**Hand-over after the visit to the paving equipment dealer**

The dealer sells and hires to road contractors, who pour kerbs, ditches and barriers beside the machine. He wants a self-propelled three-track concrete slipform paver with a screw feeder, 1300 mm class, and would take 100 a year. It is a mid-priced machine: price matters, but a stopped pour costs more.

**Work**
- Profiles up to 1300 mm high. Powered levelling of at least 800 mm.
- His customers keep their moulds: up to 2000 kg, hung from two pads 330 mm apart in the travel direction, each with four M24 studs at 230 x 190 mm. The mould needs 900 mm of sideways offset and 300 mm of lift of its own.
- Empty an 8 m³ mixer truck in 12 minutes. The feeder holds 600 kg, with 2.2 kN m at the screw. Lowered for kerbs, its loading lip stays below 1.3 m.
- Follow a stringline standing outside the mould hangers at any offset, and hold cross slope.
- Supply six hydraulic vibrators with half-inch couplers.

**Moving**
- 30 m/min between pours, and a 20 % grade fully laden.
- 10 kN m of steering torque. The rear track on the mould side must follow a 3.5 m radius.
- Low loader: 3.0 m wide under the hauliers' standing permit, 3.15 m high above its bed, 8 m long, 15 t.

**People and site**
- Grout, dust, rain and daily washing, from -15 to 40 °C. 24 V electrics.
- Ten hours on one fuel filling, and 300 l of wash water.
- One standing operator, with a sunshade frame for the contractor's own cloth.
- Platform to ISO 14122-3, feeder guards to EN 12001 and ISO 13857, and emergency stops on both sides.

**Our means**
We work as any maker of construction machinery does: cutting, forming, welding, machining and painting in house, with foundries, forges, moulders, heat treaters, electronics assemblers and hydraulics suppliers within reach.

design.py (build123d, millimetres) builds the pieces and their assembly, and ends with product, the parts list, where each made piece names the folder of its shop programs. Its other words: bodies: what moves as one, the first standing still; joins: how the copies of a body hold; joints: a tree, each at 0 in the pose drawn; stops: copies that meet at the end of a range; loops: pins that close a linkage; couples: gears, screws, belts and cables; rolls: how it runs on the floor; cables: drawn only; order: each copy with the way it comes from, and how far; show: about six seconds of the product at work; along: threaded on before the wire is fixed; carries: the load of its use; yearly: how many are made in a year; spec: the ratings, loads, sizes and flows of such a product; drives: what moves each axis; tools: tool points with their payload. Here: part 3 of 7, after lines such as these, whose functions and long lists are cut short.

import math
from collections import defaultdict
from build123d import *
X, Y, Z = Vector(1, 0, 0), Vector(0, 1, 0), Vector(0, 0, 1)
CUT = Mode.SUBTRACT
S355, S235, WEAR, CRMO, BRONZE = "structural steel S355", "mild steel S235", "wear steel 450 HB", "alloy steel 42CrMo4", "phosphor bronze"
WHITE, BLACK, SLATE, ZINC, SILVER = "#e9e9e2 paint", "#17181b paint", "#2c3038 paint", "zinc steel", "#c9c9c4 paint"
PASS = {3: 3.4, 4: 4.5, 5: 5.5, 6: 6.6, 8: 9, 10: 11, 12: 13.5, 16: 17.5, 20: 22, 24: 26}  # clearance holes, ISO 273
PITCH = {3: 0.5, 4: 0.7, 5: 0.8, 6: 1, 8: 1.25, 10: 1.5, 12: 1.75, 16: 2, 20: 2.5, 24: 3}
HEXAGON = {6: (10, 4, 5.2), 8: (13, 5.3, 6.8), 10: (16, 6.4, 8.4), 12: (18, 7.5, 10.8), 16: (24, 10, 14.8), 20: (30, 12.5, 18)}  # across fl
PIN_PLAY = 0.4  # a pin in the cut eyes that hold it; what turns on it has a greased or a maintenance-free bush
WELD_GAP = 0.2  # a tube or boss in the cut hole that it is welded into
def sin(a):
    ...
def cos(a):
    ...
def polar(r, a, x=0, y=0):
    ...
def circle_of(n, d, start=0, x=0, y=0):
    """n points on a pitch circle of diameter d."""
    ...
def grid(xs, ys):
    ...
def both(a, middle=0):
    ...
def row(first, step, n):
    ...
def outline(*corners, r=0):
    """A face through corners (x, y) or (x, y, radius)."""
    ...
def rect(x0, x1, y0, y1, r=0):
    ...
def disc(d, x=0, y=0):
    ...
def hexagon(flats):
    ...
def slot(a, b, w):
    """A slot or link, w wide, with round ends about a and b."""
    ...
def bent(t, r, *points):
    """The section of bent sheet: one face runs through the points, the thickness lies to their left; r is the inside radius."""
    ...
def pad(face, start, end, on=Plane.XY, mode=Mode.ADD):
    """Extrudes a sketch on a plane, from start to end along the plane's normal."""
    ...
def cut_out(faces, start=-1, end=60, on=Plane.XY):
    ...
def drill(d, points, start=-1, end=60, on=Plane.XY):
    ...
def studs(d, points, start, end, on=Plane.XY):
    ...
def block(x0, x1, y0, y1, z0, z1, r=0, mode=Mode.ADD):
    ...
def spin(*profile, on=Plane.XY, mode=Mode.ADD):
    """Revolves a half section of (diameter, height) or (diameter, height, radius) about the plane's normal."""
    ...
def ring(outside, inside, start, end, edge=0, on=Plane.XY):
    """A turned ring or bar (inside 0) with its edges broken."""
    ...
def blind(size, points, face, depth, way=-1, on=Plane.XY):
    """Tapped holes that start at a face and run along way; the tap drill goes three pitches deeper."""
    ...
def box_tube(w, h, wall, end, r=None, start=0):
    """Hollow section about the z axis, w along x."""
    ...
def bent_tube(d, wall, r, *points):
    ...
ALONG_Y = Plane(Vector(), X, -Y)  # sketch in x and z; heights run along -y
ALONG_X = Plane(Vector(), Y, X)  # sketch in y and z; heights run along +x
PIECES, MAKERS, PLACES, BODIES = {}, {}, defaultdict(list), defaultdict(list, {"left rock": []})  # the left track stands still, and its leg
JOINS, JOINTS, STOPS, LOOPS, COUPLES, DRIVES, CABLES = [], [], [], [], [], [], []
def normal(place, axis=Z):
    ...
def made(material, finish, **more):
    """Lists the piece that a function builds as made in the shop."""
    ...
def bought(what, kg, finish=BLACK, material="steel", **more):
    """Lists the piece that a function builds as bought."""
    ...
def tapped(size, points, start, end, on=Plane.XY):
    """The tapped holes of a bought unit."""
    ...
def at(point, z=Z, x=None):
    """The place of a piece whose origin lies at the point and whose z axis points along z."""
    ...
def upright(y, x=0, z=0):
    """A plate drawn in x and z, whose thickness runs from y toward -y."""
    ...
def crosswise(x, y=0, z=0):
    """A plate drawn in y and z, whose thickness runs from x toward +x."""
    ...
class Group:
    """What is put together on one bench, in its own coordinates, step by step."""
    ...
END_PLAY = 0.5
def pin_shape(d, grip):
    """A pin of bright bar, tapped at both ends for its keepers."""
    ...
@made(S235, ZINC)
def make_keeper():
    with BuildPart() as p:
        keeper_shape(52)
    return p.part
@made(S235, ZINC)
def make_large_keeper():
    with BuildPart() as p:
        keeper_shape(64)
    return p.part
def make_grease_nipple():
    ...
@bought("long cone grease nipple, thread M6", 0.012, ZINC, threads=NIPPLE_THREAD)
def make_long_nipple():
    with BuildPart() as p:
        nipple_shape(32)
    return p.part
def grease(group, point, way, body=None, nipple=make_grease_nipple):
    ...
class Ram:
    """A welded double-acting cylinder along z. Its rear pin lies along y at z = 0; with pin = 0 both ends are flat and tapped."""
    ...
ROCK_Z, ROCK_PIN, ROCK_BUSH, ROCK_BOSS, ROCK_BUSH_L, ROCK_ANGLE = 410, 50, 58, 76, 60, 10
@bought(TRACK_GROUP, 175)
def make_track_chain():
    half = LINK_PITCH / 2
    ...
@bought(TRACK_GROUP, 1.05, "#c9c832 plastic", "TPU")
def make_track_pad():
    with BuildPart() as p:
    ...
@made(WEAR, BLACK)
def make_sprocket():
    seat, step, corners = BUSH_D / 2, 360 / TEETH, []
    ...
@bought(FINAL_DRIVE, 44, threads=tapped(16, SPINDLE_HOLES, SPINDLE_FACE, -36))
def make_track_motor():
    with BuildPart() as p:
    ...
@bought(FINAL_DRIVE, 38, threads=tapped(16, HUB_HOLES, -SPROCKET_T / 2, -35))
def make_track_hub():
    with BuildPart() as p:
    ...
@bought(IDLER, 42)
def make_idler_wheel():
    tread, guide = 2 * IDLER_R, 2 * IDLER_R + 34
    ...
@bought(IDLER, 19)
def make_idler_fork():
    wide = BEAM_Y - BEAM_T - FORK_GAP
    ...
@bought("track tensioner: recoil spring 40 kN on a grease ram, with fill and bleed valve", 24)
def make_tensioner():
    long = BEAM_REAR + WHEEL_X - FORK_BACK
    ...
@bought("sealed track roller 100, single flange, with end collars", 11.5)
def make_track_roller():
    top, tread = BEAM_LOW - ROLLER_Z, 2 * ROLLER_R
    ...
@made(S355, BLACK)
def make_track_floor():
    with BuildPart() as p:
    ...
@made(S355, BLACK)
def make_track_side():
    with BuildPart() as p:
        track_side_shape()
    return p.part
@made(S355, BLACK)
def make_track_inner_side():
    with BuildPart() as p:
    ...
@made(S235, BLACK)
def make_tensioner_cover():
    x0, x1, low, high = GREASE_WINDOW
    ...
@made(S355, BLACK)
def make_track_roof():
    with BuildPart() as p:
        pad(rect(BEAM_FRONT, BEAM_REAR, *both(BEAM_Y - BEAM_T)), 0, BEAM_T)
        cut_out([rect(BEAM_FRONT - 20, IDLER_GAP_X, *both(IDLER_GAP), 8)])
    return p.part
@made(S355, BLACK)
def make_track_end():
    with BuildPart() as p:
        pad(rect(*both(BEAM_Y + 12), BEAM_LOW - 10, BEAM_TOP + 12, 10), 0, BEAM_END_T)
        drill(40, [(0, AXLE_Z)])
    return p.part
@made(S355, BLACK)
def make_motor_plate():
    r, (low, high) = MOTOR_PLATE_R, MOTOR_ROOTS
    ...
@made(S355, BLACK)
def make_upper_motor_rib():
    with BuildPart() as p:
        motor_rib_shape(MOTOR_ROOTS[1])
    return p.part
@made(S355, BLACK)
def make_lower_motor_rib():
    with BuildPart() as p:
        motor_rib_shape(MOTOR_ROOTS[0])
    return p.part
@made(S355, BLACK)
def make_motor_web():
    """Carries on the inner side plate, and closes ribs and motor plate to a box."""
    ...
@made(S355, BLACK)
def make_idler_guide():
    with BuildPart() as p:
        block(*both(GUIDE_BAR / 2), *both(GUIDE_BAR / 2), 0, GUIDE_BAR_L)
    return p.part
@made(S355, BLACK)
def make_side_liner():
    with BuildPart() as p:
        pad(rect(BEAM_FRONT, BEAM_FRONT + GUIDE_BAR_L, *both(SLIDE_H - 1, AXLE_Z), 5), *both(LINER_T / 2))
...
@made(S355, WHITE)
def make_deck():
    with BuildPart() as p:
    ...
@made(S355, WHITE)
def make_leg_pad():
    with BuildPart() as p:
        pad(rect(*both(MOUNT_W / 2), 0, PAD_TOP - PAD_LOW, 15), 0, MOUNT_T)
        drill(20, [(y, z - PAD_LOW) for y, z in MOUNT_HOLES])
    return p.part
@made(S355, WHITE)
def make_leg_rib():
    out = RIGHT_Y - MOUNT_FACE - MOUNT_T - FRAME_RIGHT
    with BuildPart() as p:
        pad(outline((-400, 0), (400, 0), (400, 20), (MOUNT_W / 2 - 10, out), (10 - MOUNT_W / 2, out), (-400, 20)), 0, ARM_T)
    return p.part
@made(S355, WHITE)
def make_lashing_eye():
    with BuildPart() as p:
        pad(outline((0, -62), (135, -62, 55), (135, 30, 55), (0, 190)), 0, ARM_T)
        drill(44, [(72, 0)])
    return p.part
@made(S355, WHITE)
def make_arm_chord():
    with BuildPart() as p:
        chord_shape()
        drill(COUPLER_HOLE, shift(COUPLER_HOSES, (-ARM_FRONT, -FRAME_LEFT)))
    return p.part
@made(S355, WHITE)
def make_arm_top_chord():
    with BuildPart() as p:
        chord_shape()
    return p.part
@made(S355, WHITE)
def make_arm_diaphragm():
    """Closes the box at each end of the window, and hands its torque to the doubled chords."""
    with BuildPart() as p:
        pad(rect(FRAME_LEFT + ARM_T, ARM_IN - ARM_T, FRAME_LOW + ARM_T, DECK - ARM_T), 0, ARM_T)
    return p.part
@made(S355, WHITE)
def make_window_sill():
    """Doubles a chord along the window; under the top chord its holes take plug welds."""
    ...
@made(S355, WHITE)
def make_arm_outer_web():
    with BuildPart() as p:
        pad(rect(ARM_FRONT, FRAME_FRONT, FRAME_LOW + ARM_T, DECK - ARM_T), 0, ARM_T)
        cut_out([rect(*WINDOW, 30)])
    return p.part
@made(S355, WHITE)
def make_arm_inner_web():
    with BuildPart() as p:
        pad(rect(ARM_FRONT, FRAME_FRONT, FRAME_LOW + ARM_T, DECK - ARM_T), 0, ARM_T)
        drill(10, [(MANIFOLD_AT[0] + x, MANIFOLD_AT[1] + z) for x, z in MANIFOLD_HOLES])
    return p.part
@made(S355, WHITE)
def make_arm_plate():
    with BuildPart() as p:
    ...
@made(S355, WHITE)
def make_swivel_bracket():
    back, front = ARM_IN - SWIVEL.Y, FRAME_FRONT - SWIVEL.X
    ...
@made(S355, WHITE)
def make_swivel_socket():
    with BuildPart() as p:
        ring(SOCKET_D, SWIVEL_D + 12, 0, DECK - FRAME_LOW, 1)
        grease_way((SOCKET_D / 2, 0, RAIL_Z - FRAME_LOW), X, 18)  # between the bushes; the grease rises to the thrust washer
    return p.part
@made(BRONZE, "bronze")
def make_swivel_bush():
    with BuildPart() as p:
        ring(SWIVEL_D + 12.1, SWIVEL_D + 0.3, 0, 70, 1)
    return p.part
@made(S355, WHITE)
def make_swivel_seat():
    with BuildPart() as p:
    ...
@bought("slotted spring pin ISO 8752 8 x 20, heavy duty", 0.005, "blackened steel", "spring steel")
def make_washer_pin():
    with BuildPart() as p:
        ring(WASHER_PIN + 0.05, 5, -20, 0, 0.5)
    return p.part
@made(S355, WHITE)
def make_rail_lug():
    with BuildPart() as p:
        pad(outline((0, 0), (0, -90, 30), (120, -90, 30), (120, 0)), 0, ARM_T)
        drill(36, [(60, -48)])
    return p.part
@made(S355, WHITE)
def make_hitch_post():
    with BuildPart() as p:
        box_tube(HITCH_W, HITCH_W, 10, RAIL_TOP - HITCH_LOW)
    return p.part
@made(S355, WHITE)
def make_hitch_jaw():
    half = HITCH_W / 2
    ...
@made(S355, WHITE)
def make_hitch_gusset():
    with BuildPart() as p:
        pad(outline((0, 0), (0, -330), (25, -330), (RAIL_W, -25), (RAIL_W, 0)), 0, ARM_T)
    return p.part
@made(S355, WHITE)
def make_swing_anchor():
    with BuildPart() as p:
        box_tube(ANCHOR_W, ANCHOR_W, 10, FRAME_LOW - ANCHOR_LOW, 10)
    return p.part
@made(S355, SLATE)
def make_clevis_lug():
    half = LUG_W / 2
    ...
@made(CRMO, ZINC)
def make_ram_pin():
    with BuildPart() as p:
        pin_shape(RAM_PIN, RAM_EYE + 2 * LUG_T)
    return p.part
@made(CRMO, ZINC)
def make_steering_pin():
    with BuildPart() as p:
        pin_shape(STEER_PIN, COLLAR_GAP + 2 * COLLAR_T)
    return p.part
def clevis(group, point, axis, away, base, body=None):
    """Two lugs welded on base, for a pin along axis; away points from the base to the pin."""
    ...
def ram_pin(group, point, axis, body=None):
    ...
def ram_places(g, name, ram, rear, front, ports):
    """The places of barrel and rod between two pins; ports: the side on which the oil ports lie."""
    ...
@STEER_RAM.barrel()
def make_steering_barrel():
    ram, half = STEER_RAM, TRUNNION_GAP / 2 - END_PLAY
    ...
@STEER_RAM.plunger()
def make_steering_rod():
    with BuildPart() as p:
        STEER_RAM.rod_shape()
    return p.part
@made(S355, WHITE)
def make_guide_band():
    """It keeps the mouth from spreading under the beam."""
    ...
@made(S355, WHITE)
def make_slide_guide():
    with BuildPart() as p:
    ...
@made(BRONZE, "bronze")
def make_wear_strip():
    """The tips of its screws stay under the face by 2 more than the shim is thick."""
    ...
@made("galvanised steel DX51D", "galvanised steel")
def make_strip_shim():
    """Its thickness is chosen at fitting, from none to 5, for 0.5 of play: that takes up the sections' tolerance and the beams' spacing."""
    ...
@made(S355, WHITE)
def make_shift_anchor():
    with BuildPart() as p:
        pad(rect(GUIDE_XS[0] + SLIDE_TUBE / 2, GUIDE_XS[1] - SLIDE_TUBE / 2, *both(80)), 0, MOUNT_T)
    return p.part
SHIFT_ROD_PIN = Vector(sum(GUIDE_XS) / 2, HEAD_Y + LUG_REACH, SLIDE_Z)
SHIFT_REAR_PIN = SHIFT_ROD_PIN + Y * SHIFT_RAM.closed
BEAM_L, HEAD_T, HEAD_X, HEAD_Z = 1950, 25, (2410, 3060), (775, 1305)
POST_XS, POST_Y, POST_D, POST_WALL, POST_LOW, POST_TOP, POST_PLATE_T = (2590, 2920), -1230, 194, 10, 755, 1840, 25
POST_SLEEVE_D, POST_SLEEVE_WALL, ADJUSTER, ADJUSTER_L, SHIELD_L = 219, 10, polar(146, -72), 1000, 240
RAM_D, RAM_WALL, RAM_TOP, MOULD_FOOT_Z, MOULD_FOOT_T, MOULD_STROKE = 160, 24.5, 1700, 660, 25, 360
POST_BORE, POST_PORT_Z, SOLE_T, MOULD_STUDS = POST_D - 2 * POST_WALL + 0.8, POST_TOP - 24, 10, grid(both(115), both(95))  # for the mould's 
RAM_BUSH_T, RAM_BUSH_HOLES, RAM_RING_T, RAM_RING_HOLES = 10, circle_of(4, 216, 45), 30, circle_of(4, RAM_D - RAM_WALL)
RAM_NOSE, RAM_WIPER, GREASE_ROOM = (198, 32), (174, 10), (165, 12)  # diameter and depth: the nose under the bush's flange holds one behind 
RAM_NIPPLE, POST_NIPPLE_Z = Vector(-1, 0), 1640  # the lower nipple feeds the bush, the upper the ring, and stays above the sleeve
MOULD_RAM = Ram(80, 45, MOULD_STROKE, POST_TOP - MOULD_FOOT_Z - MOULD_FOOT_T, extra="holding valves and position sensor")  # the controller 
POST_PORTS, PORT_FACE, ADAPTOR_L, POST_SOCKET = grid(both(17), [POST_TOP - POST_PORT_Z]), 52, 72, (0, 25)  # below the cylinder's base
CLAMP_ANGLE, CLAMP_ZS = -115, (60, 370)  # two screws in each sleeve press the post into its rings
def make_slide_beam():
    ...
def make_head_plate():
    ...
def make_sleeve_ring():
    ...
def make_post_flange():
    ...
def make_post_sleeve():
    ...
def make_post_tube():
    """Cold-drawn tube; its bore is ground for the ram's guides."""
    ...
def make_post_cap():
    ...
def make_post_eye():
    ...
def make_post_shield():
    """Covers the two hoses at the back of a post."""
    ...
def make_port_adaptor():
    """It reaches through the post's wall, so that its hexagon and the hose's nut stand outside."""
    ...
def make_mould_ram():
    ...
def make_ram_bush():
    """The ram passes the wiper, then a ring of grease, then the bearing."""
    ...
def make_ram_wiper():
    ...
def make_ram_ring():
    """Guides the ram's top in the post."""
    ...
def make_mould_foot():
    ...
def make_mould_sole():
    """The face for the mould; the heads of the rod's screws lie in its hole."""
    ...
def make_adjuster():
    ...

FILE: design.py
PIECES["Adjuster"] = {"bought": f"ROD M20x{ADJUSTER_L}"}


@MOULD_RAM.barrel([{**port, "pitch": 1.5} for port in tapped(16, POST_PORTS, PORT_FACE, PORT_FACE - 12, ALONG_Y)])
def make_mould_barrel():
    with BuildPart() as p:
        MOULD_RAM.barrel_shape()
        block(*both(31), -PORT_FACE, -34, 4, 40)
        drill(16, POST_PORTS, PORT_FACE - 12, PORT_FACE, ALONG_Y)
    return p.part


@MOULD_RAM.plunger()
def make_mould_rod():
    with BuildPart() as p:
        MOULD_RAM.rod_shape()
    return p.part


@SHIFT_RAM.barrel()
def make_shift_barrel():
    with BuildPart() as p:
        SHIFT_RAM.barrel_shape()
    return p.part


@SHIFT_RAM.plunger()
def make_shift_rod():
    with BuildPart() as p:
        SHIFT_RAM.rod_shape()
    return p.part


def fit_mould_carrier(machine):
    g, nut = Group("mould carrier", body="mould shift"), HEXAGON[20][2]
    head = g.put(make_head_plate, upright(HEAD_Y))
    g.put(make_slide_beam, [at((x, HEAD_Y, SLIDE_Z), Y) for x in GUIDE_XS], Y, weld=head)
    clevis(g, SHIFT_ROD_PIN, Z, Y, head)
    low, high = HEAD_Z[0] + 50, HEAD_Z[1] - POST_PLATE_T
    for x in POST_XS:
        lower = g.put(make_sleeve_ring, Pos(x, POST_Y, low), -Y, weld=head)
        sleeve = g.put(make_post_sleeve, Pos(x, POST_Y, low + POST_PLATE_T) * Rot(0, 0, CLAMP_ANGLE), -Y, weld=lower)
        g.put(make_sleeve_ring, Pos(x, POST_Y, high), -Y, weld=[head, sleeve])
    for tag, x in zip(("front", "rear"), POST_XS):
        place, lift, foot_top = Pos(x, POST_Y, 0), f"{tag} mould lift", MOULD_FOOT_Z + MOULD_FOOT_T
        post, ram = Group(f"{tag} post", place, g.body), Group(f"{tag} ram", place, lift)
        tube = post.put(make_post_tube, Pos(0, 0, POST_LOW))
        post.put(make_post_flange, Pos(0, 0, POST_LOW), -Z, weld=tube)
        cap = post.put(make_post_cap, Pos(0, 0, POST_TOP), weld=tube)
        post.put(make_post_eye, upright(7.5, 0, POST_TOP + POST_PLATE_T), weld=cap)
        foot = ram.put(make_mould_foot, Pos(0, 0, MOULD_FOOT_Z))
        ram.put(make_mould_sole, Pos(0, 0, MOULD_FOOT_Z - SOLE_T), -Z, weld=foot)
        ram.put(make_mould_ram, Pos(0, 0, foot_top), weld=foot)
        gland, mouth = Group(f"{tag} ram bush", place, g.body), POST_LOW - RAM_NOSE[1]
        gland.put(make_ram_wiper, Pos(0, 0, mouth), -Z, 40, press=gland.put(make_ram_bush, Pos(0, 0, POST_LOW)))
        grease(gland, RAM_NIPPLE * (RAM_NOSE[0] / 2) + Z * (mouth + RAM_WIPER[1] + GREASE_ROOM[1] / 2), RAM_NIPPLE)
        ram.take(gland, Z, 1100)
        ram.put(make_ram_ring, Pos(0, 0, RAM_TOP))
        ram.screws(8, 40, Pos(0, 0, RAM_TOP + RAM_RING_T), RAM_RING_HOLES, "ISO4762")
        barrel = ram.put(make_mould_barrel, at((0, 0, POST_TOP), -Z), Z, 1200, g.body)
        rod = ram.put(make_mould_rod, at((0, 0, foot_top), -Z), along_with=True)
        ram.screws(12, 40, at((0, 0, MOULD_FOOT_Z), -Z), MOULD_RAM.holes)
        g.take(post, -Z, 1300)
        on = Group("post", place, g.body)
        on.steps = g.steps
        on.put(make_post_shield, Pos(0, math.sqrt((POST_D / 2) ** 2 - 57 ** 2), POST_TOP - SHIELD_L), Y, weld=tube)
        on.put(make_adjuster, Pos(*ADJUSTER, POST_LOW - nut - 6 + ADJUSTER_L), Z, 1100)
        for z, way in ((POST_LOW, -Z), (POST_LOW + POST_PLATE_T, Z), (high, -Z), (HEAD_Z[1], Z)):
            nuts = on.nuts(20, at((*ADJUSTER, z), way), [(0, 0)], travel=60 if z == POST_LOW else 480, standard="ISO4032")  # each pair locks on its plate
            if POST_LOW < z < HEAD_Z[1]:  # the inner nuts lie ready, and the rod is screwed through them
                on.steps.pop()
                on.steps.insert(-2, {"put": nuts, "from": [0, -1, 0], "travel": 80})
        g.take(ram, -Z, 1300)
        for s in (-1, 1):
            on.screws(8, 25, at((0, 0, POST_LOW - RAM_BUSH_T), -Z), [p for p in RAM_BUSH_HOLES if p[1] * s < 0], "ISO4762")
            on.path(Z * -30, Y * 500 * s)
        grease(on, RAM_NIPPLE * (POST_D / 2) + Z * POST_NIPPLE_Z, RAM_NIPPLE)
        on.screws(12, 40, Pos(0, 0, POST_TOP + POST_PLATE_T), MOULD_RAM.holes, "ISO4762")
        on.put(make_port_adaptor, [at((px, PORT_FACE, POST_PORT_Z), Y) for px, _ in POST_PORTS], Y, 180)
        on.screws(16, 20, Rot(0, 0, CLAMP_ANGLE) * crosswise(POST_D / 2 + 20, 0, low + POST_PLATE_T), grid([0], CLAMP_ZS))
        on.joint(lift, "slide", g.body, (0, 0, foot_top), -Z, (0, MOULD_STROKE))  # the 240 by the adjuster is a setting and no joint
        DRIVES.append({"joint": lift, "by": [barrel, rod], "rated": 50000, "peak": 68000, "speed": 30, "brake": True})
    rear, front = ram_places(g, "shift", SHIFT_RAM, SHIFT_REAR_PIN, SHIFT_ROD_PIN, -X)
    barrel = g.put(make_shift_barrel, rear, Y, 200, "frame")
    rod = g.put(make_shift_rod, front, along_with=True)
    ram_pin(g, SHIFT_ROD_PIN, -Z)
    machine.take(g, -Y, 2200)
    ram_pin(machine, SHIFT_REAR_PIN, -Z)
    for step in (-2, -1):  # the upper keeper and its screw go in over the anchor plate
        machine.path(Z * 90, Y * 170, Z * -900, step=step)
    machine.joint(g.body, "slide", "frame", SHIFT_ROD_PIN, -Y, (0, SHIFT))
    DRIVES.append({"joint": g.body, "by": [barrel, rod], "rated": 40000, "peak": 60000, "speed": 50, "brake": True})  # its port reliefs open at 60 kN


# ---------------------------------------------------------------- screw feeder: x up the trough, z square to it, origin on the tilt pin

TILT, TILT_RANGE, TILT_Z, TABLE_Z, TABLE_T, POST_FOOT = 39, (-14, 1), 1555, DECK + SEAT_T + THRUST_T, 20, 852
SWIVEL_PLACE = Pos(SWIVEL) * Rot(0, 0, -SWING)
FEEDER = SWIVEL_PLACE * Pos(0, 0, TILT_Z) * Rot(0, -TILT, 0)
FEED_L, FEED_TOP, HOPPER_BACK, OUTLET_X = 3700, 1680, -820, 1290
FEED_LOW = FEED_TOP - FEED_L
AUGER_Z, AUGER_D, CORE_D, CORE_BORE, FLIGHT_PITCH, FLIGHT_T, FLIGHTS = 325, 340, 90, 70, 250, 8, 27
TROUGH_R, TROUGH_T, TROUGH_TOP, EDGE_W, EDGE_T, END_T = 180, 6, 760, 50, 12, 20
TROUGH_Y = TROUGH_R + TROUGH_T
SIDE_RAIL, RUNNER_T, RUNNER_L, RIB, RIBS = (30, 70), 15, 1900, (10, 25), 8
RIB_LOW, RIB_STEP = AUGER_Z + SIDE_RAIL[1], (FEED_TOP - HOPPER_BACK) / RIBS
RIB_RUN, RIB_RISE = RIB_STEP - 16, TROUGH_TOP - EDGE_T - RIB_LOW
HOPPER_Y, HOPPER_TOP, HOPPER_SLOPE, HOPPER_CORNER, HOPPER_RIBS, HOPPER_RIB_T = 450, 880, 50, 214, (-1580, -1075), 10
HOPPER_APEX = AUGER_Z - TROUGH_Y / cos(HOPPER_SLOPE)
RUBBER_T, SKIRT_Z, SKIRT_BOLTS = 8, (820, 1130), [(x, 850) for x in (-920, -1270, -1620)]
CHUTE_X, CHUTE_Z, CHUTE_TIPS, CHUTE_BOLTS = 1170, (-690, 135), ((1550, -630), (1740, -785)), [(1375, 98), (1585, 98)]
CRADLE_X, CRADLE_Z, CRADLE_T, CROSS_W = (-800, 410), (-70, 355), 15, 80
CRADLE_RELIEF = (-340, CRADLE_Z[0], 30), (-230, 25, 40), (-110, CRADLE_Z[0], 30)  # passes the frame's arm as the feeder swings in
CRADLE_Y = TROUGH_Y + EDGE_W + 3  # both weldments stay as welded
JAW, JAW_XS, JAW_HOLES = (20, 25, 170), (-700, 310), both(55)
JAW_ZS = AUGER_Z - RUNNER_T - 0.3 - JAW[1] / 2, AUGER_Z + 2 + JAW[1] / 2
EYE_T, EYE_AT = 10, (-115, -160)  # the eye for the transport strut, from the middle of its jaw
TILT_CROSS_X, SLIDE_CROSS_X, FEED_SLIDE = -760, -420, 610
TILT_LUG_Y, TILT_LUG_T = 60, 25
BALL_EYE, BALL_D, BALL_MOUTH, BALL_COLLAR, BALL_W = 28, 47, 43, 40, 45  # the tilt cylinder's upper eye: GE 35 ES, ISO 12240-1, with collars
TILT_RAM = Ram(80, 45, 190, 525, RAM_PIN, extra="holding valves, a spherical plain bearing in its rear eye")
SLIDE_RAM = Ram(63, 40, FEED_SLIDE, 870, RAM_PIN)
SWING_RAM, SWING_ARM, SWING_ARM_ANGLE, HUB_D, HUB_L, HUB_PIN = Ram(63, 40, 170, 430, RAM_PIN), 200, 146, 170, 110, 25
GRATE_Z, GRATE_T, GRATE_Y, GRATE_PAD, GRATE_BOLTS = 775, 12, 426, (50, 60, 20), grid((-1000, -1540), both(402))
CLEAN_OUT, CLEAN_OUT_RUN, CLEAN_OUT_PAD = (FEED_LOW + 50, FEED_LOW + 250), 320, (30, 12)  # a door at the hopper's lowest point
CLEAN_OUT_BOLTS = both(70, sum(CLEAN_OUT) / 2)
GUARD_SENSOR_XS, GUARD_SENSOR_OUT = both(3 * RIB_STEP / 2, (FEED_TOP + HOPPER_BACK) / 2), 9  # one under each cover, off the middle of the edge bar
GUARD_SENSOR_PITCH = 1  # M12 x 1, IEC 60947-5-2
SLIDE_PIN = Vector(SLIDE_CROSS_X - SLIDE_RAM.closed, 0, CRADLE_Z[0] + CROSS_W + LUG_REACH)
HOUSING_D, HOUSING_L, SEAL_D, SEAL_W, BEARING_D, BEARING_T, BEARING_CUP, BEARING_SEAT = 190, 110, 100, 12, 125, 26.25, 22, 32  # taper roller bearing 30214
HOUSING_HOLES, LOWER_HOLES, UPPER_HOLES = circle_of(6, 160), circle_of(6, 250), circle_of(8, 330, 22.5)
DISC_D, DISC_T, DISC_HOLES, REDUCER_HOLES = 420, 20, circle_of(6, 356, 30), circle_of(8, 226, 22.5)
CORE_TUBE_BORE = CORE_BORE - 1  # cold-drawn; its ends are ground for the stubs
STUB_IN, CROSS_BOLTS, SHIM_T, GREASE_PLANE = 215, (-180, -55), 0.5, Plane((0, 0, 68), Z, (*polar(1, 30), 0))
DRIVE_HEX, DRIVE_END_D, DRIVE_END_L = 50.8, 58, 70  # the 2 inch hexagon of auger drives
STUB_SEAT, STUB_COLLAR = CORE_BORE + 0.03, (BEARING_SEAT + BEARING_T, HOUSING_L - BEARING_T)  # ground m6
STUB_SEATS = (-6, STUB_COLLAR[0]), (STUB_COLLAR[1], HOUSING_L - 2)
CORE_SEATS = [sorted((s * (FEED_L / 2 - STUB_IN + END_T - 10), s * (FEED_L / 2 - 10))) for s in (-1, 1)]
SEAL_LAND = (-6, BEARING_SEAT)  # hardened by induction
MOTOR_PORT = 84, 360
AUGER_DRIVE = "auger drive: orbital motor 160 cm3 on a planetary gearbox 5:1 with a 2 inch hexagon socket"


def hopper_line(top, grow=0):
    """The outside of the hopper across the trough, grown outward by grow."""
    y, apex = HOPPER_Y + grow, HOPPER_APEX - grow / cos(HOPPER_SLOPE)
    knee = apex + y * math.tan(math.radians(HOPPER_SLOPE))
    return [(-y, top), (-y, knee), (0, apex, TROUGH_R), (y, knee), (y, top)]


def flare_z(y):
    return HOPPER_APEX + y * math.tan(math.radians(HOPPER_SLOPE))


def hopper_wall(s):
    """The outside of one sloping wall of the hopper: x along the trough, y from the apex toward +y, z inward."""
    return Plane((0, 0, HOPPER_APEX), X, (0, -s * sin(HOPPER_SLOPE), cos(HOPPER_SLOPE)))


@made(WEAR, SLATE)
def make_trough():
    low = AUGER_Z - TROUGH_Y
    with BuildPart() as p:
        pad(bent(TROUGH_T, TROUGH_R, (-TROUGH_Y, TROUGH_TOP), (-TROUGH_Y, low), (TROUGH_Y, low), (TROUGH_Y, TROUGH_TOP)), HOPPER_BACK, FEED_TOP, ALONG_X)
        block(OUTLET_X, FEED_TOP, *both(TROUGH_Y + 1), 0, AUGER_Z, mode=CUT)
    return p.part


@made(WEAR, SLATE)
def make_hopper():
    inner, cut_x = HOPPER_Y - TROUGH_T, FEED_LOW + HOPPER_CORNER
    with BuildPart() as p:
        pad(bent(TROUGH_T, 14, *hopper_line(HOPPER_TOP)), FEED_LOW, HOPPER_BACK - TROUGH_T, ALONG_X)
        for s in (-1, 1):
            run = lambda y: s * y / cos(HOPPER_SLOPE)
            cut_out([outline((FEED_LOW, run(inner - HOPPER_CORNER - 1)), (cut_x, run(inner - 6)), (cut_x, run(900)), (FEED_LOW, run(900)))], -1, 400, hopper_wall(s))
            drill(PASS[12], grid(CLEAN_OUT_BOLTS, [s * CLEAN_OUT_RUN]), -1, TROUGH_T + 1, hopper_wall(s))
        pad(outline((0, AUGER_Z), *[polar(2 * TROUGH_R, a, 0, AUGER_Z) for a in both(30, -90)]), *CLEAN_OUT, ALONG_X, CUT)
        drill(PASS[8], SKIRT_BOLTS, *both(HOPPER_Y), ALONG_Y)
    return p.part


@made(WEAR, SLATE)
def make_hopper_door():
    y, top = polar(CLEAN_OUT_RUN + 20, HOPPER_SLOPE, 0, HOPPER_APEX)
    with BuildPart() as p:
        pad(bent(TROUGH_T, TROUGH_Y, (y, top), (0, HOPPER_APEX), (-y, top)), CLEAN_OUT[0] - 25, CLEAN_OUT[1] + 25, ALONG_X)
        for s in (-1, 1):
            drill(PASS[12], grid(CLEAN_OUT_BOLTS, [s * CLEAN_OUT_RUN]), -TROUGH_T - 1, 1, hopper_wall(s))
    return p.part


@made(S355, SLATE)
def make_door_pad():
    with BuildPart() as p:
        pad(rect(CLEAN_OUT_BOLTS[0] - 20, CLEAN_OUT_BOLTS[1] + 20, *both(CLEAN_OUT_PAD[0] / 2), 6), 0, CLEAN_OUT_PAD[1])
        drill(12, grid(CLEAN_OUT_BOLTS, [0]))
    return p.part


@made(S355, SLATE)
def make_grate():
    """Squares of 40, 280 above the screw, and at most 19 open round the edge (ISO 13857); it comes off only with a spanner."""
    play, bar, gap = HOPPER_Y - TROUGH_T - GRATE_Y, 10, 40
    front, back, corner = FEED_LOW + play, HOPPER_BACK - play, HOPPER_CORNER - play * (2 - math.sqrt(2))  # cut along the hopper's corner plates
    half, step = gap / 2, bar + gap
    inside = lambda x, y: abs(y) - x + gap <= GRATE_Y - corner - front - 28  # leaves a rim of 20 along the cut corners
    with BuildPart() as p:
        pad(outline((front, corner - GRATE_Y), (front + corner, -GRATE_Y), (back, -GRATE_Y), (back, GRATE_Y), (front + corner, GRATE_Y), (front, GRATE_Y - corner)), 0, GRATE_T)
        squares = grid(row((front + back) / 2 - 10.5 * step, step, 22), row(-7 * step, step, 15))
        cut_out([rect(*both(half, x), *both(half, y)) for x, y in squares if inside(x, y)])
        drill(PASS[12], GRATE_BOLTS)
    return p.part


@made(S355, SLATE)
def make_grate_pad():
    wide, long, t = GRATE_PAD
    wall = HOPPER_Y - TROUGH_T - GRATE_BOLTS[1][1]
    with BuildPart() as p:
        pad(outline((-wide / 2, wall), (-wide / 2, wall - long, 10), (wide / 2, wall - long, 10), (wide / 2, wall)), -t, 0)
        drill(12, [(0, 0)], -t)
    return p.part


@made(S355, SLATE)
def make_hopper_corner():
    inner, long = HOPPER_Y - TROUGH_T, HOPPER_CORNER * math.sqrt(2)
    with BuildPart() as p:
        pad(outline((0, flare_z(inner - HOPPER_CORNER)), (long, flare_z(inner)), (long, HOPPER_TOP), (0, HOPPER_TOP)), *both(TROUGH_T / 2))
    return p.part


@made(S355, SLATE)
def make_hopper_front():
    y = HOPPER_Y - TROUGH_T - HOPPER_CORNER
    with BuildPart() as p:
        pad(outline((-y, HOPPER_TOP), (-y, AUGER_Z - y, y), (y, AUGER_Z - y, y), (y, HOPPER_TOP)), 0, END_T)
        drill(CORE_BORE + 6, [(0, AUGER_Z)])
        drill(12, [(b, AUGER_Z + a) for a, b in LOWER_HOLES])
    return p.part


@made(S355, SLATE)
def make_hopper_back():
    line, low = hopper_line(HOPPER_TOP), AUGER_Z - TROUGH_R
    with BuildPart() as p:
        pad(outline(*line[:2], (0, HOPPER_APEX - 10, TROUGH_Y + 6), *line[3:]), 0, TROUGH_T)
        cut_out([outline((-TROUGH_R, HOPPER_TOP + 1), (-TROUGH_R, low, TROUGH_R), (TROUGH_R, low, TROUGH_R), (TROUGH_R, HOPPER_TOP + 1))])
    return p.part

@made(WEAR, SLATE)
def make_hopper_gusset():
    """Carries a wall of the trough on into the hopper, as far as the lower rib, so that the overhang isn't hung on the flat back plate."""
    foot, back, tip = flare_z(TROUGH_Y) + TROUGH_T / cos(HOPPER_SLOPE), HOPPER_BACK - TROUGH_T, HOPPER_RIBS[0] - 20
    with BuildPart() as p:
        pad(outline((back, foot), (back, TROUGH_TOP), (back - 60, TROUGH_TOP, 80), (tip + 120, foot + 45, 150), (tip, foot + 15), (tip, foot)), *both(TROUGH_T / 2))
    return p.part


@made(S355, SLATE)
def make_hopper_bridge():
    with BuildPart() as p:
        pad(rect(*both(TROUGH_Y + 40), TROUGH_TOP + 14, HOPPER_TOP + 20, 6), 0, TROUGH_T)
    return p.part


HANDLE_D, HANDLE_R, HOPPER_HANDLE = 12, 25, [(0, -150, 0), (0, -150, 160), (0, 150, 160), (0, 150, 0)]


@made(S235, SILVER)
def make_hopper_handle():
    with BuildPart() as p:
        bent_tube(HANDLE_D, 0, HANDLE_R, *HOPPER_HANDLE)
    return p.part


@made(S355, SLATE)
def make_hopper_rib():
    y, wide = HOPPER_Y - 12, 24
    out = wide / cos(HOPPER_SLOPE)
    with BuildPart() as p:
        pad(outline((-y, flare_z(y)), (0, HOPPER_APEX, TROUGH_Y), (y, flare_z(y)), (y, flare_z(y) - out), (0, HOPPER_APEX - out, TROUGH_Y + wide), (-y, flare_z(y) - out)), 0, HOPPER_RIB_T)
    return p.part


@made("rubber NR", "#1d1d1f rubber")
def make_skirt():
    y, back = HOPPER_Y - TROUGH_T, HOPPER_BACK - TROUGH_T - 30
    with BuildPart() as p:
        pad(bent(RUBBER_T, 365, (back, y), (FEED_LOW, y), (FEED_LOW, -y), (back, -y)), *SKIRT_Z)
        drill(PASS[8], SKIRT_BOLTS, *both(HOPPER_Y), ALONG_Y)
    return p.part


@made(S235, SLATE)
def make_skirt_strip():
    (x0, z), (x1, _) = SKIRT_BOLTS[-1], SKIRT_BOLTS[0]
    with BuildPart() as p:
        pad(rect(x0 - 22, x1 + 22, *both(20), 5), 0, 5)
        drill(PASS[8], [(x, 0) for x, _ in SKIRT_BOLTS])
    return p.part


@made(S355, SLATE)
def make_trough_end():
    y = TROUGH_Y + EDGE_W
    with BuildPart() as p:
        pad(outline((-y, TROUGH_TOP + 4, 6), (-y, AUGER_Z - y, y), (y, AUGER_Z - y, y), (y, TROUGH_TOP + 4, 6)), 0, END_T)
        drill(CORE_BORE + 6, [(0, AUGER_Z)])
        drill(16, [(a, AUGER_Z + b) for a, b in UPPER_HOLES])
    return p.part


@made(S355, SLATE)
def make_side_rail():
    with BuildPart() as p:
        box_tube(*SIDE_RAIL, 4, FEED_TOP - HOPPER_BACK, 5)
    return p.part


@made(S355, SLATE)
def make_runner():
    with BuildPart() as p:
        block(*both(EDGE_W / 2), *both(RUNNER_T / 2), 0, RUNNER_L)
    return p.part


@made(S355, SLATE)
def make_trough_edge():
    with BuildPart() as p:
        block(*both(EDGE_W / 2), *both(EDGE_T / 2), 0, FEED_TOP - HOPPER_BACK)
        drill(12, [(GUARD_SENSOR_OUT, x - HOPPER_BACK) for x in GUARD_SENSOR_XS], *both(EDGE_T), ALONG_Y)
    return p.part


@made(S355, SLATE)
def make_trough_rib():
    long, lean = math.hypot(RIB_RUN, RIB_RISE), math.degrees(math.atan2(RIB_RUN, RIB_RISE))
    with BuildPart() as p:
        block(*both(RIB[0] / 2), *both(RIB[1] / 2), -20, long + 20)
        mitre(0, lean, -1)
        mitre(long, lean, 1)
    return p.part


@made(S355, SLATE)
def make_outlet_cheek():
    with BuildPart() as p:
        pad(rect(OUTLET_X - 20, FEED_TOP, 62, AUGER_Z), 0, TROUGH_T)
        drill(PASS[12], CHUTE_BOLTS)
    return p.part


@made("rubber NR", "#26282b rubber")
def make_chute():
    y, r, far, (low, high) = TROUGH_Y + TROUGH_T + RUBBER_T, 120, FEED_TOP + 100, CHUTE_Z
    with BuildPart() as p:
        pad(bent(RUBBER_T, r, (far, y), (CHUTE_X, y), (CHUTE_X, -y), (far, -y)), low - 200, high)
        for tip, side in zip(CHUTE_TIPS, (y, -y)):  # the flap toward the machine is the longer
            cut_out([outline((FEED_TOP - 2, high), tip, (CHUTE_X + r + 2 * RUBBER_T, low), (CHUTE_X, low), (CHUTE_X, low - 200), (far, low - 200), (far, high))], 0, side, ALONG_Y)
        drill(PASS[12], CHUTE_BOLTS, *both(y), ALONG_Y)
    return p.part


@made(S235, SLATE)
def make_chute_strip():
    (x0, z), (x1, _) = CHUTE_BOLTS
    with BuildPart() as p:
        pad(rect(x0 - 40, x1 + 70, *both(28), 5), 0, 5)
        drill(PASS[12], [(x0, 0), (x1, 0)])
    return p.part


COVER_L, COVER_T, COVER_SWING, LID_AXIS = (FEED_TOP - HOPPER_BACK) / 2 - 14, 3, 115, (-12, 6)  # an open cover leans past upright on its stop fingers
HOOK_AXIS, HOOK_SWING, HOOK_LAP = (14, -38), 30, 8
COVER_HANDLE = [(-60, 0, 0), (-60, 0, 55), (60, 0, 55), (60, 0, 0)]
LID_HINGE, LID_LATCH = "weld-on lid hinge 60 with stop finger", "weld-on slam hook 110 with ramp and closing spring, 1600 N"


@made(S235, SLATE)
def make_trough_cover():
    """Slots of 20 keep a hand from the screw, 265 below (ISO 13857)."""
    with BuildPart() as p:
        pad(rect(*both(COVER_L / 2), *both(TROUGH_Y + EDGE_W), 6), 0, COVER_T)
        cut_out([slot((x, y - 54), (x, y + 54), 20) for middle in both(270) for x in row(middle - 154, 44, 8) for y in both(90)])
    return p.part


@made(S235, SLATE)
def make_cover_handle():
    with BuildPart() as p:
        bent_tube(HANDLE_D, 0, HANDLE_R, *COVER_HANDLE)
    return p.part


@bought("fail-safe inductive sensor M12 x 1, two channels, PL d, 24 V", 0.04, "#b9bcc0 paint", "stainless steel 304", threads=[{"male": True, "d": 12, "pitch": GUARD_SENSOR_PITCH, "from": [0, 0, 0], "to": [0, 0, -40]}])
def make_guard_sensor():
    with BuildPart() as p:
        spin((0, 0), (12, 0), (12, -40), (10, -40), (10, -62), (0, -62))
        pad(hexagon(17), 1 - EDGE_T, -3 - EDGE_T)  # its lock nut
    return p.part


@bought(LID_HINGE, 0.12, SLATE)
def make_lid_hinge_base():
    y, z = LID_AXIS
    with BuildPart() as p:
        block(*both(30), y + 8, 0, -EDGE_T, -3)
        for x in (-30, 15.2):
            pad(outline((0, -EDGE_T), (0, -3), (y + 8, -3), (y + 8, z + 8, 8), (y - 8, z + 8, 8), (y - 8, -3), (y + 4, -EDGE_T)), x, x + 14.8, ALONG_X)
        studs(8, [LID_AXIS], *both(30), ALONG_X)
    return p.part


@bought(LID_HINGE, 0.25, SLATE)
def make_lid_hinge_leaf():
    with BuildPart() as p:
        block(*both(15), LID_AXIS[0], 45, COVER_T, COVER_T + 6)
        studs(15.6, [LID_AXIS], *both(15), ALONG_X)
        pad(slot(LID_AXIS, polar(82, 270 - COVER_SWING, *LID_AXIS), 16), *both(8), ALONG_X)
        drill(8.2, [LID_AXIS], *both(15), ALONG_X)
    return p.part


@bought(LID_LATCH, 0.1, ZINC)
def make_latch_base():
    y, z = HOOK_AXIS
    stop = z - (y - 4 - 6 / cos(HOOK_SWING)) / math.tan(math.radians(HOOK_SWING))  # the open hook's tail meets this edge
    with BuildPart() as p:
        block(*both(18), 0, 4, stop, -1)
        for x in (-18, 10.2):
            pad(outline((0, z - 9), (y + 9, z - 9, 9), (y + 9, z + 9, 9), (0, z + 9)), x, x + 7.8, ALONG_X)
        studs(6, [HOOK_AXIS], *both(18), ALONG_X)
    return p.part


@bought(LID_LATCH, 0.2, ZINC)
def make_latch_hook():
    near, far = both(6, HOOK_AXIS[0])
    with BuildPart() as p:
        pad(outline((near, -95, 4), (far, -95, 4), (far, COVER_T + 36, 4), (near + 2, COVER_T + 36, 4), (-HOOK_LAP, COVER_T + 2), (-HOOK_LAP, COVER_T), (near, COVER_T)), *both(10), ALONG_X)
        drill(6.2, [HOOK_AXIS], *both(10), ALONG_X)
    return p.part


@made(S355, "oiled steel")
def make_auger_core():
    with BuildPart() as p:
        ring(CORE_D, CORE_TUBE_BORE, *both(FEED_L / 2 - 10))
        for seat in CORE_SEATS:
            drill(CORE_BORE, [(0, 0)], *seat)
        drill(16.5, [(0, s * (FEED_L / 2 + END_T + z)) for s in (-1, 1) for z in CROSS_BOLTS], *both(CORE_D), ALONG_X)
    return p.part


def flight_face(inner, outer, side):
    """One face of the flight in a plane through the axis; the plate is steeper near the core, and so cuts deeper there."""
    radii = [inner * (outer / inner) ** (k / 6) for k in range(7)]
    return [Vector(r, 0, side * FLIGHT_T / 2 * math.hypot(1, FLIGHT_PITCH / 2 / math.pi / r)) for r in radii]


def helix_sweep(low, high, start, turn):
    """What lies between two lines in the xz plane, screwed round the z axis at the flight's pitch."""
    section = Face(Wire([Edge.make_spline(low), Edge.make_line(low[-1], high[-1]), Edge.make_spline(high[::-1]), Edge.make_line(high[0], low[0])]))
    solid = Solid.sweep(section, Wire([Edge.make_helix(FLIGHT_PITCH, FLIGHT_PITCH * turn / 360, AUGER_D / 2)]), is_frenet=True)
    return Pos(0, 0, FLIGHT_PITCH * start / 360) * Rot(0, 0, start) * solid


@made("steel C45", "oiled steel")
def make_flight():
    """Half a turn of the screw, welded to the core and to its neighbours. On the finished screw, its rim and faces are hardened 1.4 deep to 54 HRC."""
    with BuildPart() as p:
        add(helix_sweep(*(flight_face(CORE_D / 2 + 0.05, AUGER_D / 2, side) for side in (-1, 1)), 0, 179.8))
    return p.part


def stub_shape(driven):
    seat, collar, spigot, end = STUB_SEAT, STUB_COLLAR, CORE_BORE - 0.3, HOUSING_L + DRIVE_END_L
    nose = [(DRIVE_END_D, HOUSING_L - 2), (DRIVE_END_D, end - 1), (DRIVE_END_D - 2, end), (0, end)] if driven else [(0, HOUSING_L - 2)]
    spin((0, -STUB_IN), (spigot - 4, -STUB_IN), (spigot, 2 - STUB_IN), (spigot, -6), (seat, -4), (seat, collar[0]), (84, collar[0]), (84, collar[1]), (seat, collar[1]), (seat, HOUSING_L - 3), (seat - 2, HOUSING_L - 2), *nose)
    drill(16.5 if driven else 22, grid([0], CROSS_BOLTS), *both(CORE_D), ALONG_X)  # the head takes the thrust, and the tail floats 3 each way


@made(CRMO, "oiled steel")
def make_tail_stub():
    with BuildPart() as p:
        stub_shape(False)
    return p.part


@made(CRMO, "oiled steel")
def make_drive_stub():
    with BuildPart() as p:
        stub_shape(True)
        cut_out([Face(disc(CORE_D).outer_wire(), [hexagon(DRIVE_HEX).outer_wire()])], HOUSING_L, HOUSING_L + DRIVE_END_L)
    return p.part


@made(S355, SILVER)
def make_bearing_housing():
    top = HOUSING_L - SHIM_T
    with BuildPart() as p:
        spin((CORE_BORE + 6, 0), (HOUSING_D - 2, 0), (HOUSING_D, 1), (HOUSING_D, top - 1), (HOUSING_D - 2, top), (BEARING_D + 2, top), (BEARING_D, top - 1), (BEARING_D, BEARING_SEAT), (SEAL_D + 2, BEARING_SEAT), (SEAL_D, BEARING_SEAT - 1), (SEAL_D, 4), (CORE_BORE + 6, 4))
        blind(12, HOUSING_HOLES, top, 24)
        drill(6, [(0, 0)], HOUSING_D / 2 - 9, HOUSING_D, GREASE_PLANE)
        drill(6 - PITCH[6], [(0, 0)], 0, HOUSING_D, GREASE_PLANE)  # grease goes in between the bearings and out past the seals
    return p.part


@made("steel DC01", "oiled steel")
def make_bearing_shim():
    """Its thickness is chosen at fitting, for 0.05 to 0.1 of end play."""
    with BuildPart() as p:
        pad(disc(HOUSING_D - 2), 0, SHIM_T)
        drill(BEARING_D + 2, [(0, 0)])
        drill(PASS[12], HOUSING_HOLES)
    return p.part


@bought("radial shaft seal 70 x 100 x 12", 0.09, "black rubber", "rubber NBR")
def make_shaft_seal():
    with BuildPart() as p:
        spin((74, 0), (SEAL_D, 0), (SEAL_D, SEAL_W), (94, SEAL_W), (94, 3), (79, 3), (77, 10), (CORE_BORE - 1, 8))
    return p.part


@bought("auger bearing, tapered rollers, 70 x 125 x 26.25", 0.42, "ground steel", "bearing steel 100Cr6")
def make_bearing_cup():
    with BuildPart() as p:
        spin((105.1, 0), (BEARING_D - 3, 0), (BEARING_D, 1.5), (BEARING_D, BEARING_CUP), (117.1, BEARING_CUP))
    return p.part


@bought("auger bearing, tapered rollers, 70 x 125 x 26.25", 0.83, "ground steel", "bearing steel 100Cr6")
def make_bearing_cone():
    with BuildPart() as p:
        spin((CORE_BORE, 2.25), (106.2, 2.25), (117, BEARING_CUP), (92, BEARING_CUP + 2), (92, BEARING_T), (CORE_BORE, BEARING_T))
    return p.part


def flange_shape(d, size, holes):
    pad(disc(d), 0, DISC_T)
    drill(HOUSING_D + WELD_GAP, [(0, 0)])
    drill(PASS[size], holes)


@made(S355, SILVER)
def make_tail_flange():
    with BuildPart() as p:
        flange_shape(300, 12, LOWER_HOLES)
    return p.part


@made(S355, SILVER)
def make_head_flange():
    with BuildPart() as p:
        flange_shape(400, 16, UPPER_HOLES)
    return p.part


@made(S355, SILVER)
def make_tail_cover():
    with BuildPart() as p:
        pad(disc(HOUSING_D + 8), 0, 12)
        drill(PASS[12], HOUSING_HOLES)
    return p.part


@made(S355, SILVER)
def make_drive_disc():
    with BuildPart() as p:
        pad(disc(DISC_D), 0, DISC_T)
        drill(108, [(0, 0)])
        drill(PASS[12], HOUSING_HOLES)
        drill(20, DISC_HOLES)
    return p.part


@made(S355, SILVER)
def make_reducer_disc():
    with BuildPart() as p:
        pad(disc(DISC_D), 0, DISC_T)
        drill(100.4, [(0, 0)])
        drill(21, HOUSING_HOLES)
        drill(12, REDUCER_HOLES)
        drill(PASS[20], DISC_HOLES)
    return p.part


@bought(AUGER_DRIVE, 41)
def make_auger_motor():
    with BuildPart() as p:
        spin((80.1, -14), (100, -14), (100, 0), (252, 0), (252, 18), (200, 18), (196, 70), (226, 78), (226, 150), (214, 156), (214, 205), (170, 222), (170, 245), (140, 250), (140, 320), (0, 320), (0, 90.5), (92.1, 90.5), (92.1, 59.5), (80.1, 59.5))
        block(*both(66), *both(66), 320, 400, 16)
        studs(20, circle_of(4, 130, 45), 400, 408)
        studs(14, circle_of(4, 190, 45), 205, 226)  # the motor's screws
        for on in (ALONG_X, ALONG_Y):  # oil plugs
            studs(26, [(0, 44)], 90, 104, on)
            studs(26, [(0, 44)], -104, -90, on)
        studs(30, grid(both(28), [MOTOR_PORT[1]]), 66, MOTOR_PORT[0], ALONG_Y)
        drill(PASS[12], REDUCER_HOLES, 0, 18)
        cut_out([slot(polar(113, a), polar(140, a), 27) for a in row(22.5, 45, 8)], 70, 225)
    return p.part


@bought(AUGER_DRIVE, 5)
def make_auger_output():
    with BuildPart() as p:
        spin((0, -24), (80, -24), (80, 60), (92, 60), (92, 90), (0, 90))
        cut_out([hexagon(DRIVE_HEX + 0.2)], -24, 34)
    return p.part


@made(S355, SLATE)
def make_cradle_side():
    (x0, x1), (z0, z1) = CRADLE_X, CRADLE_Z
    with BuildPart() as p:
        pad(outline((x0, z0), *CRADLE_RELIEF, (x1, z0), (x1, z1, 25), (x1 - 210, z1), (x1 - 260, z1 - 50), (x0 + 260, z1 - 50), (x0 + 210, z1), (x0, z1, 25)), 0, CRADLE_T)
        drill(ROCK_PIN + PIN_PLAY, [(0, 0)])
        drill(PASS[10], [(x + dx, z) for x in JAW_XS for dx in JAW_HOLES for z in JAW_ZS])
    return p.part


@made(S355, SLATE)
def make_cradle_eye():
    (a, b), (x, z) = JAW_HOLES, EYE_AT
    with BuildPart() as p:
        pad(outline((a - 36, 22, 18), (x - 75, z - 85, 38), (b + 72, 22, 18)), 0, EYE_T)
        drill(PASS[10], grid(JAW_HOLES, [0]))
        drill(32, [EYE_AT])
    return p.part


@made(S355, SLATE)
def make_cradle_end():
    top = 250
    with BuildPart() as p:
        pad(rect(*both(CRADLE_Y), CRADLE_Z[0], top), 0, CRADLE_T)
        drill(2 * TROUGH_Y + 24, [(0, AUGER_Z)])
    return p.part


@made(S355, SLATE)
def make_cradle_floor():
    with BuildPart() as p:
        pad(rect(110, CRADLE_X[1] - CRADLE_T, *both(CRADLE_Y)), 0, CRADLE_T)
    return p.part


@made(S355, SLATE)
def make_cradle_tube():
    with BuildPart() as p:
        box_tube(CROSS_W, CROSS_W, 8, 2 * CRADLE_Y, 8)
    return p.part


@made(BRONZE, "bronze")
def make_slide_jaw():
    with BuildPart() as p:
        block(*both(JAW[0] / 2), *both(JAW[1] / 2), *both(JAW[2] / 2))
        drill(10, grid([0], JAW_HOLES), *both(JAW[0]), ALONG_X)
    return p.part


@made(S355, SLATE)
def make_slide_keel():
    """Leads the cylinder's pull into the hopper and both its ribs."""
    top, (x, _, z) = AUGER_Z - math.sqrt(TROUGH_Y ** 2 - (RAM_EYE / 2) ** 2), SLIDE_PIN
    low, high = HOPPER_RIBS[0] + HOPPER_RIB_T, HOPPER_RIBS[1]
    with BuildPart() as p:
        pad(outline((low, top), (low, top - 28), (x - 60, z - 45, 60), (x + 48, z - 45, 45), (x + 48, top - 30, 10), (high, top - 30), (high, top)), 0, LUG_T)
        drill(RAM_PIN + PIN_PLAY, [(x, z)])
    return p.part


@made(S355, WHITE)
def make_swivel_post():
    with BuildPart() as p:
        ring(SWIVEL_D, 0, 0, TABLE_Z - POST_FOOT)
        drill(HUB_PIN, [(0, SWING_ANCHOR.Z - POST_FOOT)], *both(SWIVEL_D), ALONG_Y)
    return p.part


@made(BRONZE, "bronze")
def make_swivel_washer():
    with BuildPart() as p:
        ring(TABLE_D - 10, SWIVEL_D + 16, 0, THRUST_T)
        drill(WASHER_PIN + 0.5, WASHER_PINS)
    return p.part


@made(S355, WHITE)
def make_swing_hub():
    with BuildPart() as p:
        ring(HUB_D, SWIVEL_D + 0.2, *both(HUB_L / 2), 1)
        drill(HUB_PIN, [(0, 0)], *both(HUB_D), ALONG_Y)
    return p.part


@made(S355, WHITE)
def make_swing_lever():
    with BuildPart() as p:
        pad(disc(HUB_D + 50), 0, LUG_T)
        pad(outline(polar(HUB_D / 2 + 20, -70), (SWING_ARM + 120, 0, 42), polar(HUB_D / 2 + 20, 70)), 0, LUG_T)
        drill(HUB_D + WELD_GAP, [(0, 0)])
        drill(RAM_PIN + PIN_PLAY, [(SWING_ARM, 0)])
    return p.part


@bought("heavy spring pin 25 x 170, ISO 8752", 0.42, "blackened steel", "spring steel")
def make_hub_pin():
    """It shears at 26 kN m, twice what the cylinder gives."""
    with BuildPart() as p:
        ring(HUB_PIN, 15, *both(HUB_D / 2), 1.5)
    return p.part


@SWING_RAM.barrel()
def make_swing_barrel():
    with BuildPart() as p:
        SWING_RAM.barrel_shape()
    return p.part


@SWING_RAM.plunger()
def make_swing_rod():
    with BuildPart() as p:
        SWING_RAM.rod_shape()
    return p.part


@made(S355, WHITE)
def make_swivel_table():
    with BuildPart() as p:
        pad(disc(TABLE_D), 0, TABLE_T)
    return p.part


@made(S355, WHITE)
def make_tilt_rib():
    with BuildPart() as p:
        pad(rect(TILT_LUG_Y + TILT_LUG_T, TABLE_D / 2 - 8, TABLE_Z + TABLE_T, TILT_Z - ROCK_BOSS / 2), *both(LUG_T / 2))
    return p.part


@made(S355, WHITE)
def make_tilt_lug():
    low = TABLE_Z + TABLE_T - TILT_Z
    with BuildPart() as p:
        pad(outline((-105, low), (105, low), (62, 66, 60), (-62, 66, 60)), 0, TILT_LUG_T)
        drill(ROCK_BOSS + WELD_GAP, [(0, 0)])
    return p.part


@made(S355, WHITE)
def make_tilt_boss():
    with BuildPart() as p:
        boss_shape(CRADLE_Y - END_PLAY - TILT_LUG_Y)
    return p.part


@made(CRMO, ZINC)
def make_tilt_pin():
    with BuildPart() as p:
        pin_shape(ROCK_PIN, 2 * (CRADLE_Y + CRADLE_T))
    return p.part


@TILT_RAM.barrel()
def make_tilt_barrel():
    """Its two clevises stay as welded, on two weldments, so its eye aligns itself and the rod takes no side load."""
    with BuildPart() as p:
        TILT_RAM.barrel_shape(BALL_EYE)
        drill(BALL_MOUTH, [(0, 0)], *both(BALL_EYE), ALONG_Y)
        Sphere(BALL_D / 2 + 0.05, rotation=(90, 0, 0), mode=CUT)
    return p.part


@bought(TILT_RAM.name, 0.16, "chrome")
def make_tilt_ball():
    """The inner ring of that eye's bearing."""
    with BuildPart() as p:
        Sphere(BALL_D / 2)
        ring(BALL_COLLAR, 0, *both(BALL_W / 2), 0.5)
        drill(RAM_PIN + PIN_PLAY, [(0, 0)], *both(BALL_D))
    return p.part


@TILT_RAM.plunger()
def make_tilt_rod():
    with BuildPart() as p:
        TILT_RAM.rod_shape()
    return p.part


@SLIDE_RAM.barrel()
def make_slide_barrel():
    with BuildPart() as p:
        SLIDE_RAM.barrel_shape()
    return p.part


@SLIDE_RAM.plunger()
def make_slide_rod():
    with BuildPart() as p:
        SLIDE_RAM.rod_shape()
    return p.part


def build_auger_end(g, place, driven):
    """A bearing housing with its stub shaft; z points away from the screw."""
    tag = "head" if driven else "tail"
    end, shaft = Group(f"{tag} bearing", g.place * place, g.body), Group(f"{tag} shaft", g.place * place, "auger")
    housing = end.put(make_bearing_housing, Location())
    end.put(make_head_flange if driven else make_tail_flange, Location(), -Z, weld=housing)
    for z in row(4 + SEAL_W, SEAL_W, 2):  # their lips face the concrete, which presses them shut; the grease lifts them and purges
        end.put(make_shaft_seal, at((0, 0, z), -Z), Z, 150, press=housing)
    stub = shaft.put(make_drive_stub if driven else make_tail_stub, Location())
    for seat, way in ((Pos(0, 0, BEARING_SEAT), -Z), (at((0, 0, HOUSING_L), -Z), Z)):
        shaft.put(make_bearing_cone, seat, way, 300, press=stub)
        shaft.put(make_bearing_cup, seat, body=g.body, along_with=True)
    end.take(shaft, Z, 400)
    end.put(make_bearing_shim, Pos(0, 0, HOUSING_L - SHIM_T))
    end.put(make_grease_nipple, Location(GREASE_PLANE) * Pos(0, 0, HOUSING_D / 2), GREASE_PLANE.z_dir, 30)
    if not driven:
        end.put(make_tail_cover, Pos(0, 0, HOUSING_L))
        end.screws(12, 30, Pos(0, 0, HOUSING_L + 12), HOUSING_HOLES)
    g.take(end, normal(place), 300)
    end.steps = g.steps
    end.screws(*((16, 40) if driven else (12, 35)), Pos(0, 0, DISC_T), UPPER_HOLES if driven else LOWER_HOLES)
    end.screws(16, 110, crosswise(CORE_D / 2), grid([0], CROSS_BOLTS), body="auger")
    for z, side in zip(CROSS_BOLTS, (-1, 1)):
        end.nuts(16, at((-CORE_D / 2, 0, 0), -X, -Y), [(0, z)], "auger", 24)
        if not driven:  # round the core, between two flights
            end.path(X * -24, Y * 95 * side, X * 1200)
    if driven:
        end.put(make_drive_disc, Pos(0, 0, HOUSING_L))
        end.screws(12, 40, Pos(0, 0, HOUSING_L + DISC_T), HOUSING_HOLES, "ISO4762")
        end.put(make_reducer_disc, Pos(0, 0, HOUSING_L + DISC_T))
        face = Pos(0, 0, HOUSING_L + 2 * DISC_T)
        end.screws(20, 40, face, DISC_HOLES)
        motor = end.put(make_auger_motor, face)
        output = end.put(make_auger_output, face, body="auger", along_with=True)
        end.screws(12, 35, face * Pos(0, 0, 18), REDUCER_HOLES, "ISO4762")
        DRIVES.append({"joint": "auger", "by": [motor, output], "rated": 2200, "peak": 2400, "speed": 480})  # 64 l/min; half full, the screw lifts 0.8 m3 a minute


def fit_cover(g, name, x, edges):
    """One hand pulls the hook back and the other lifts; let fall, the cover rides over the hook's ramp and is caught."""
    cover, y, latch = g.put(make_trough_cover, Pos(x, 0, TROUGH_TOP), body=name), TROUGH_Y + EDGE_W, f"{name} latch"
    g.put(make_cover_handle, Pos(x, y - 60, TROUGH_TOP + COVER_T), body=name, weld=cover)
    hinges, place = [Pos(x + dx, -y, TROUGH_TOP) for dx in both(410)], Pos(x, y, TROUGH_TOP)
    bases = g.put(make_lid_hinge_base, hinges, -Y, weld=edges[0])
    leaves = g.put(make_lid_hinge_leaf, hinges, body=name, along_with=True, weld=cover)
    base = g.put(make_latch_base, place, Y, weld=edges[1])
    hook = g.put(make_latch_hook, place, body=latch, along_with=True)
    g.joint(latch, "hinge", g.body, (place * Pos(0, *HOOK_AXIS)).position, -X, (0, HOOK_SWING), holds_by=[base, hook])
    STOPS.extend(({"joint": latch, "at": 0, "between": [hook, cover]}, {"joint": latch, "at": HOOK_SWING, "between": [hook, base]}))
    g.joint(name, "hinge", g.body, (Pos(x, -y, TROUGH_TOP) * Pos(0, *LID_AXIS)).position, X, (0, COVER_SWING), after={latch: HOOK_SWING}, holds_by=[hook, cover])
    STOPS.extend(({"joint": name, "at": 0, "between": [cover, edges[1]]}, {"joint": name, "at": COVER_SWING, "between": [leaves[0], bases[0]]}))
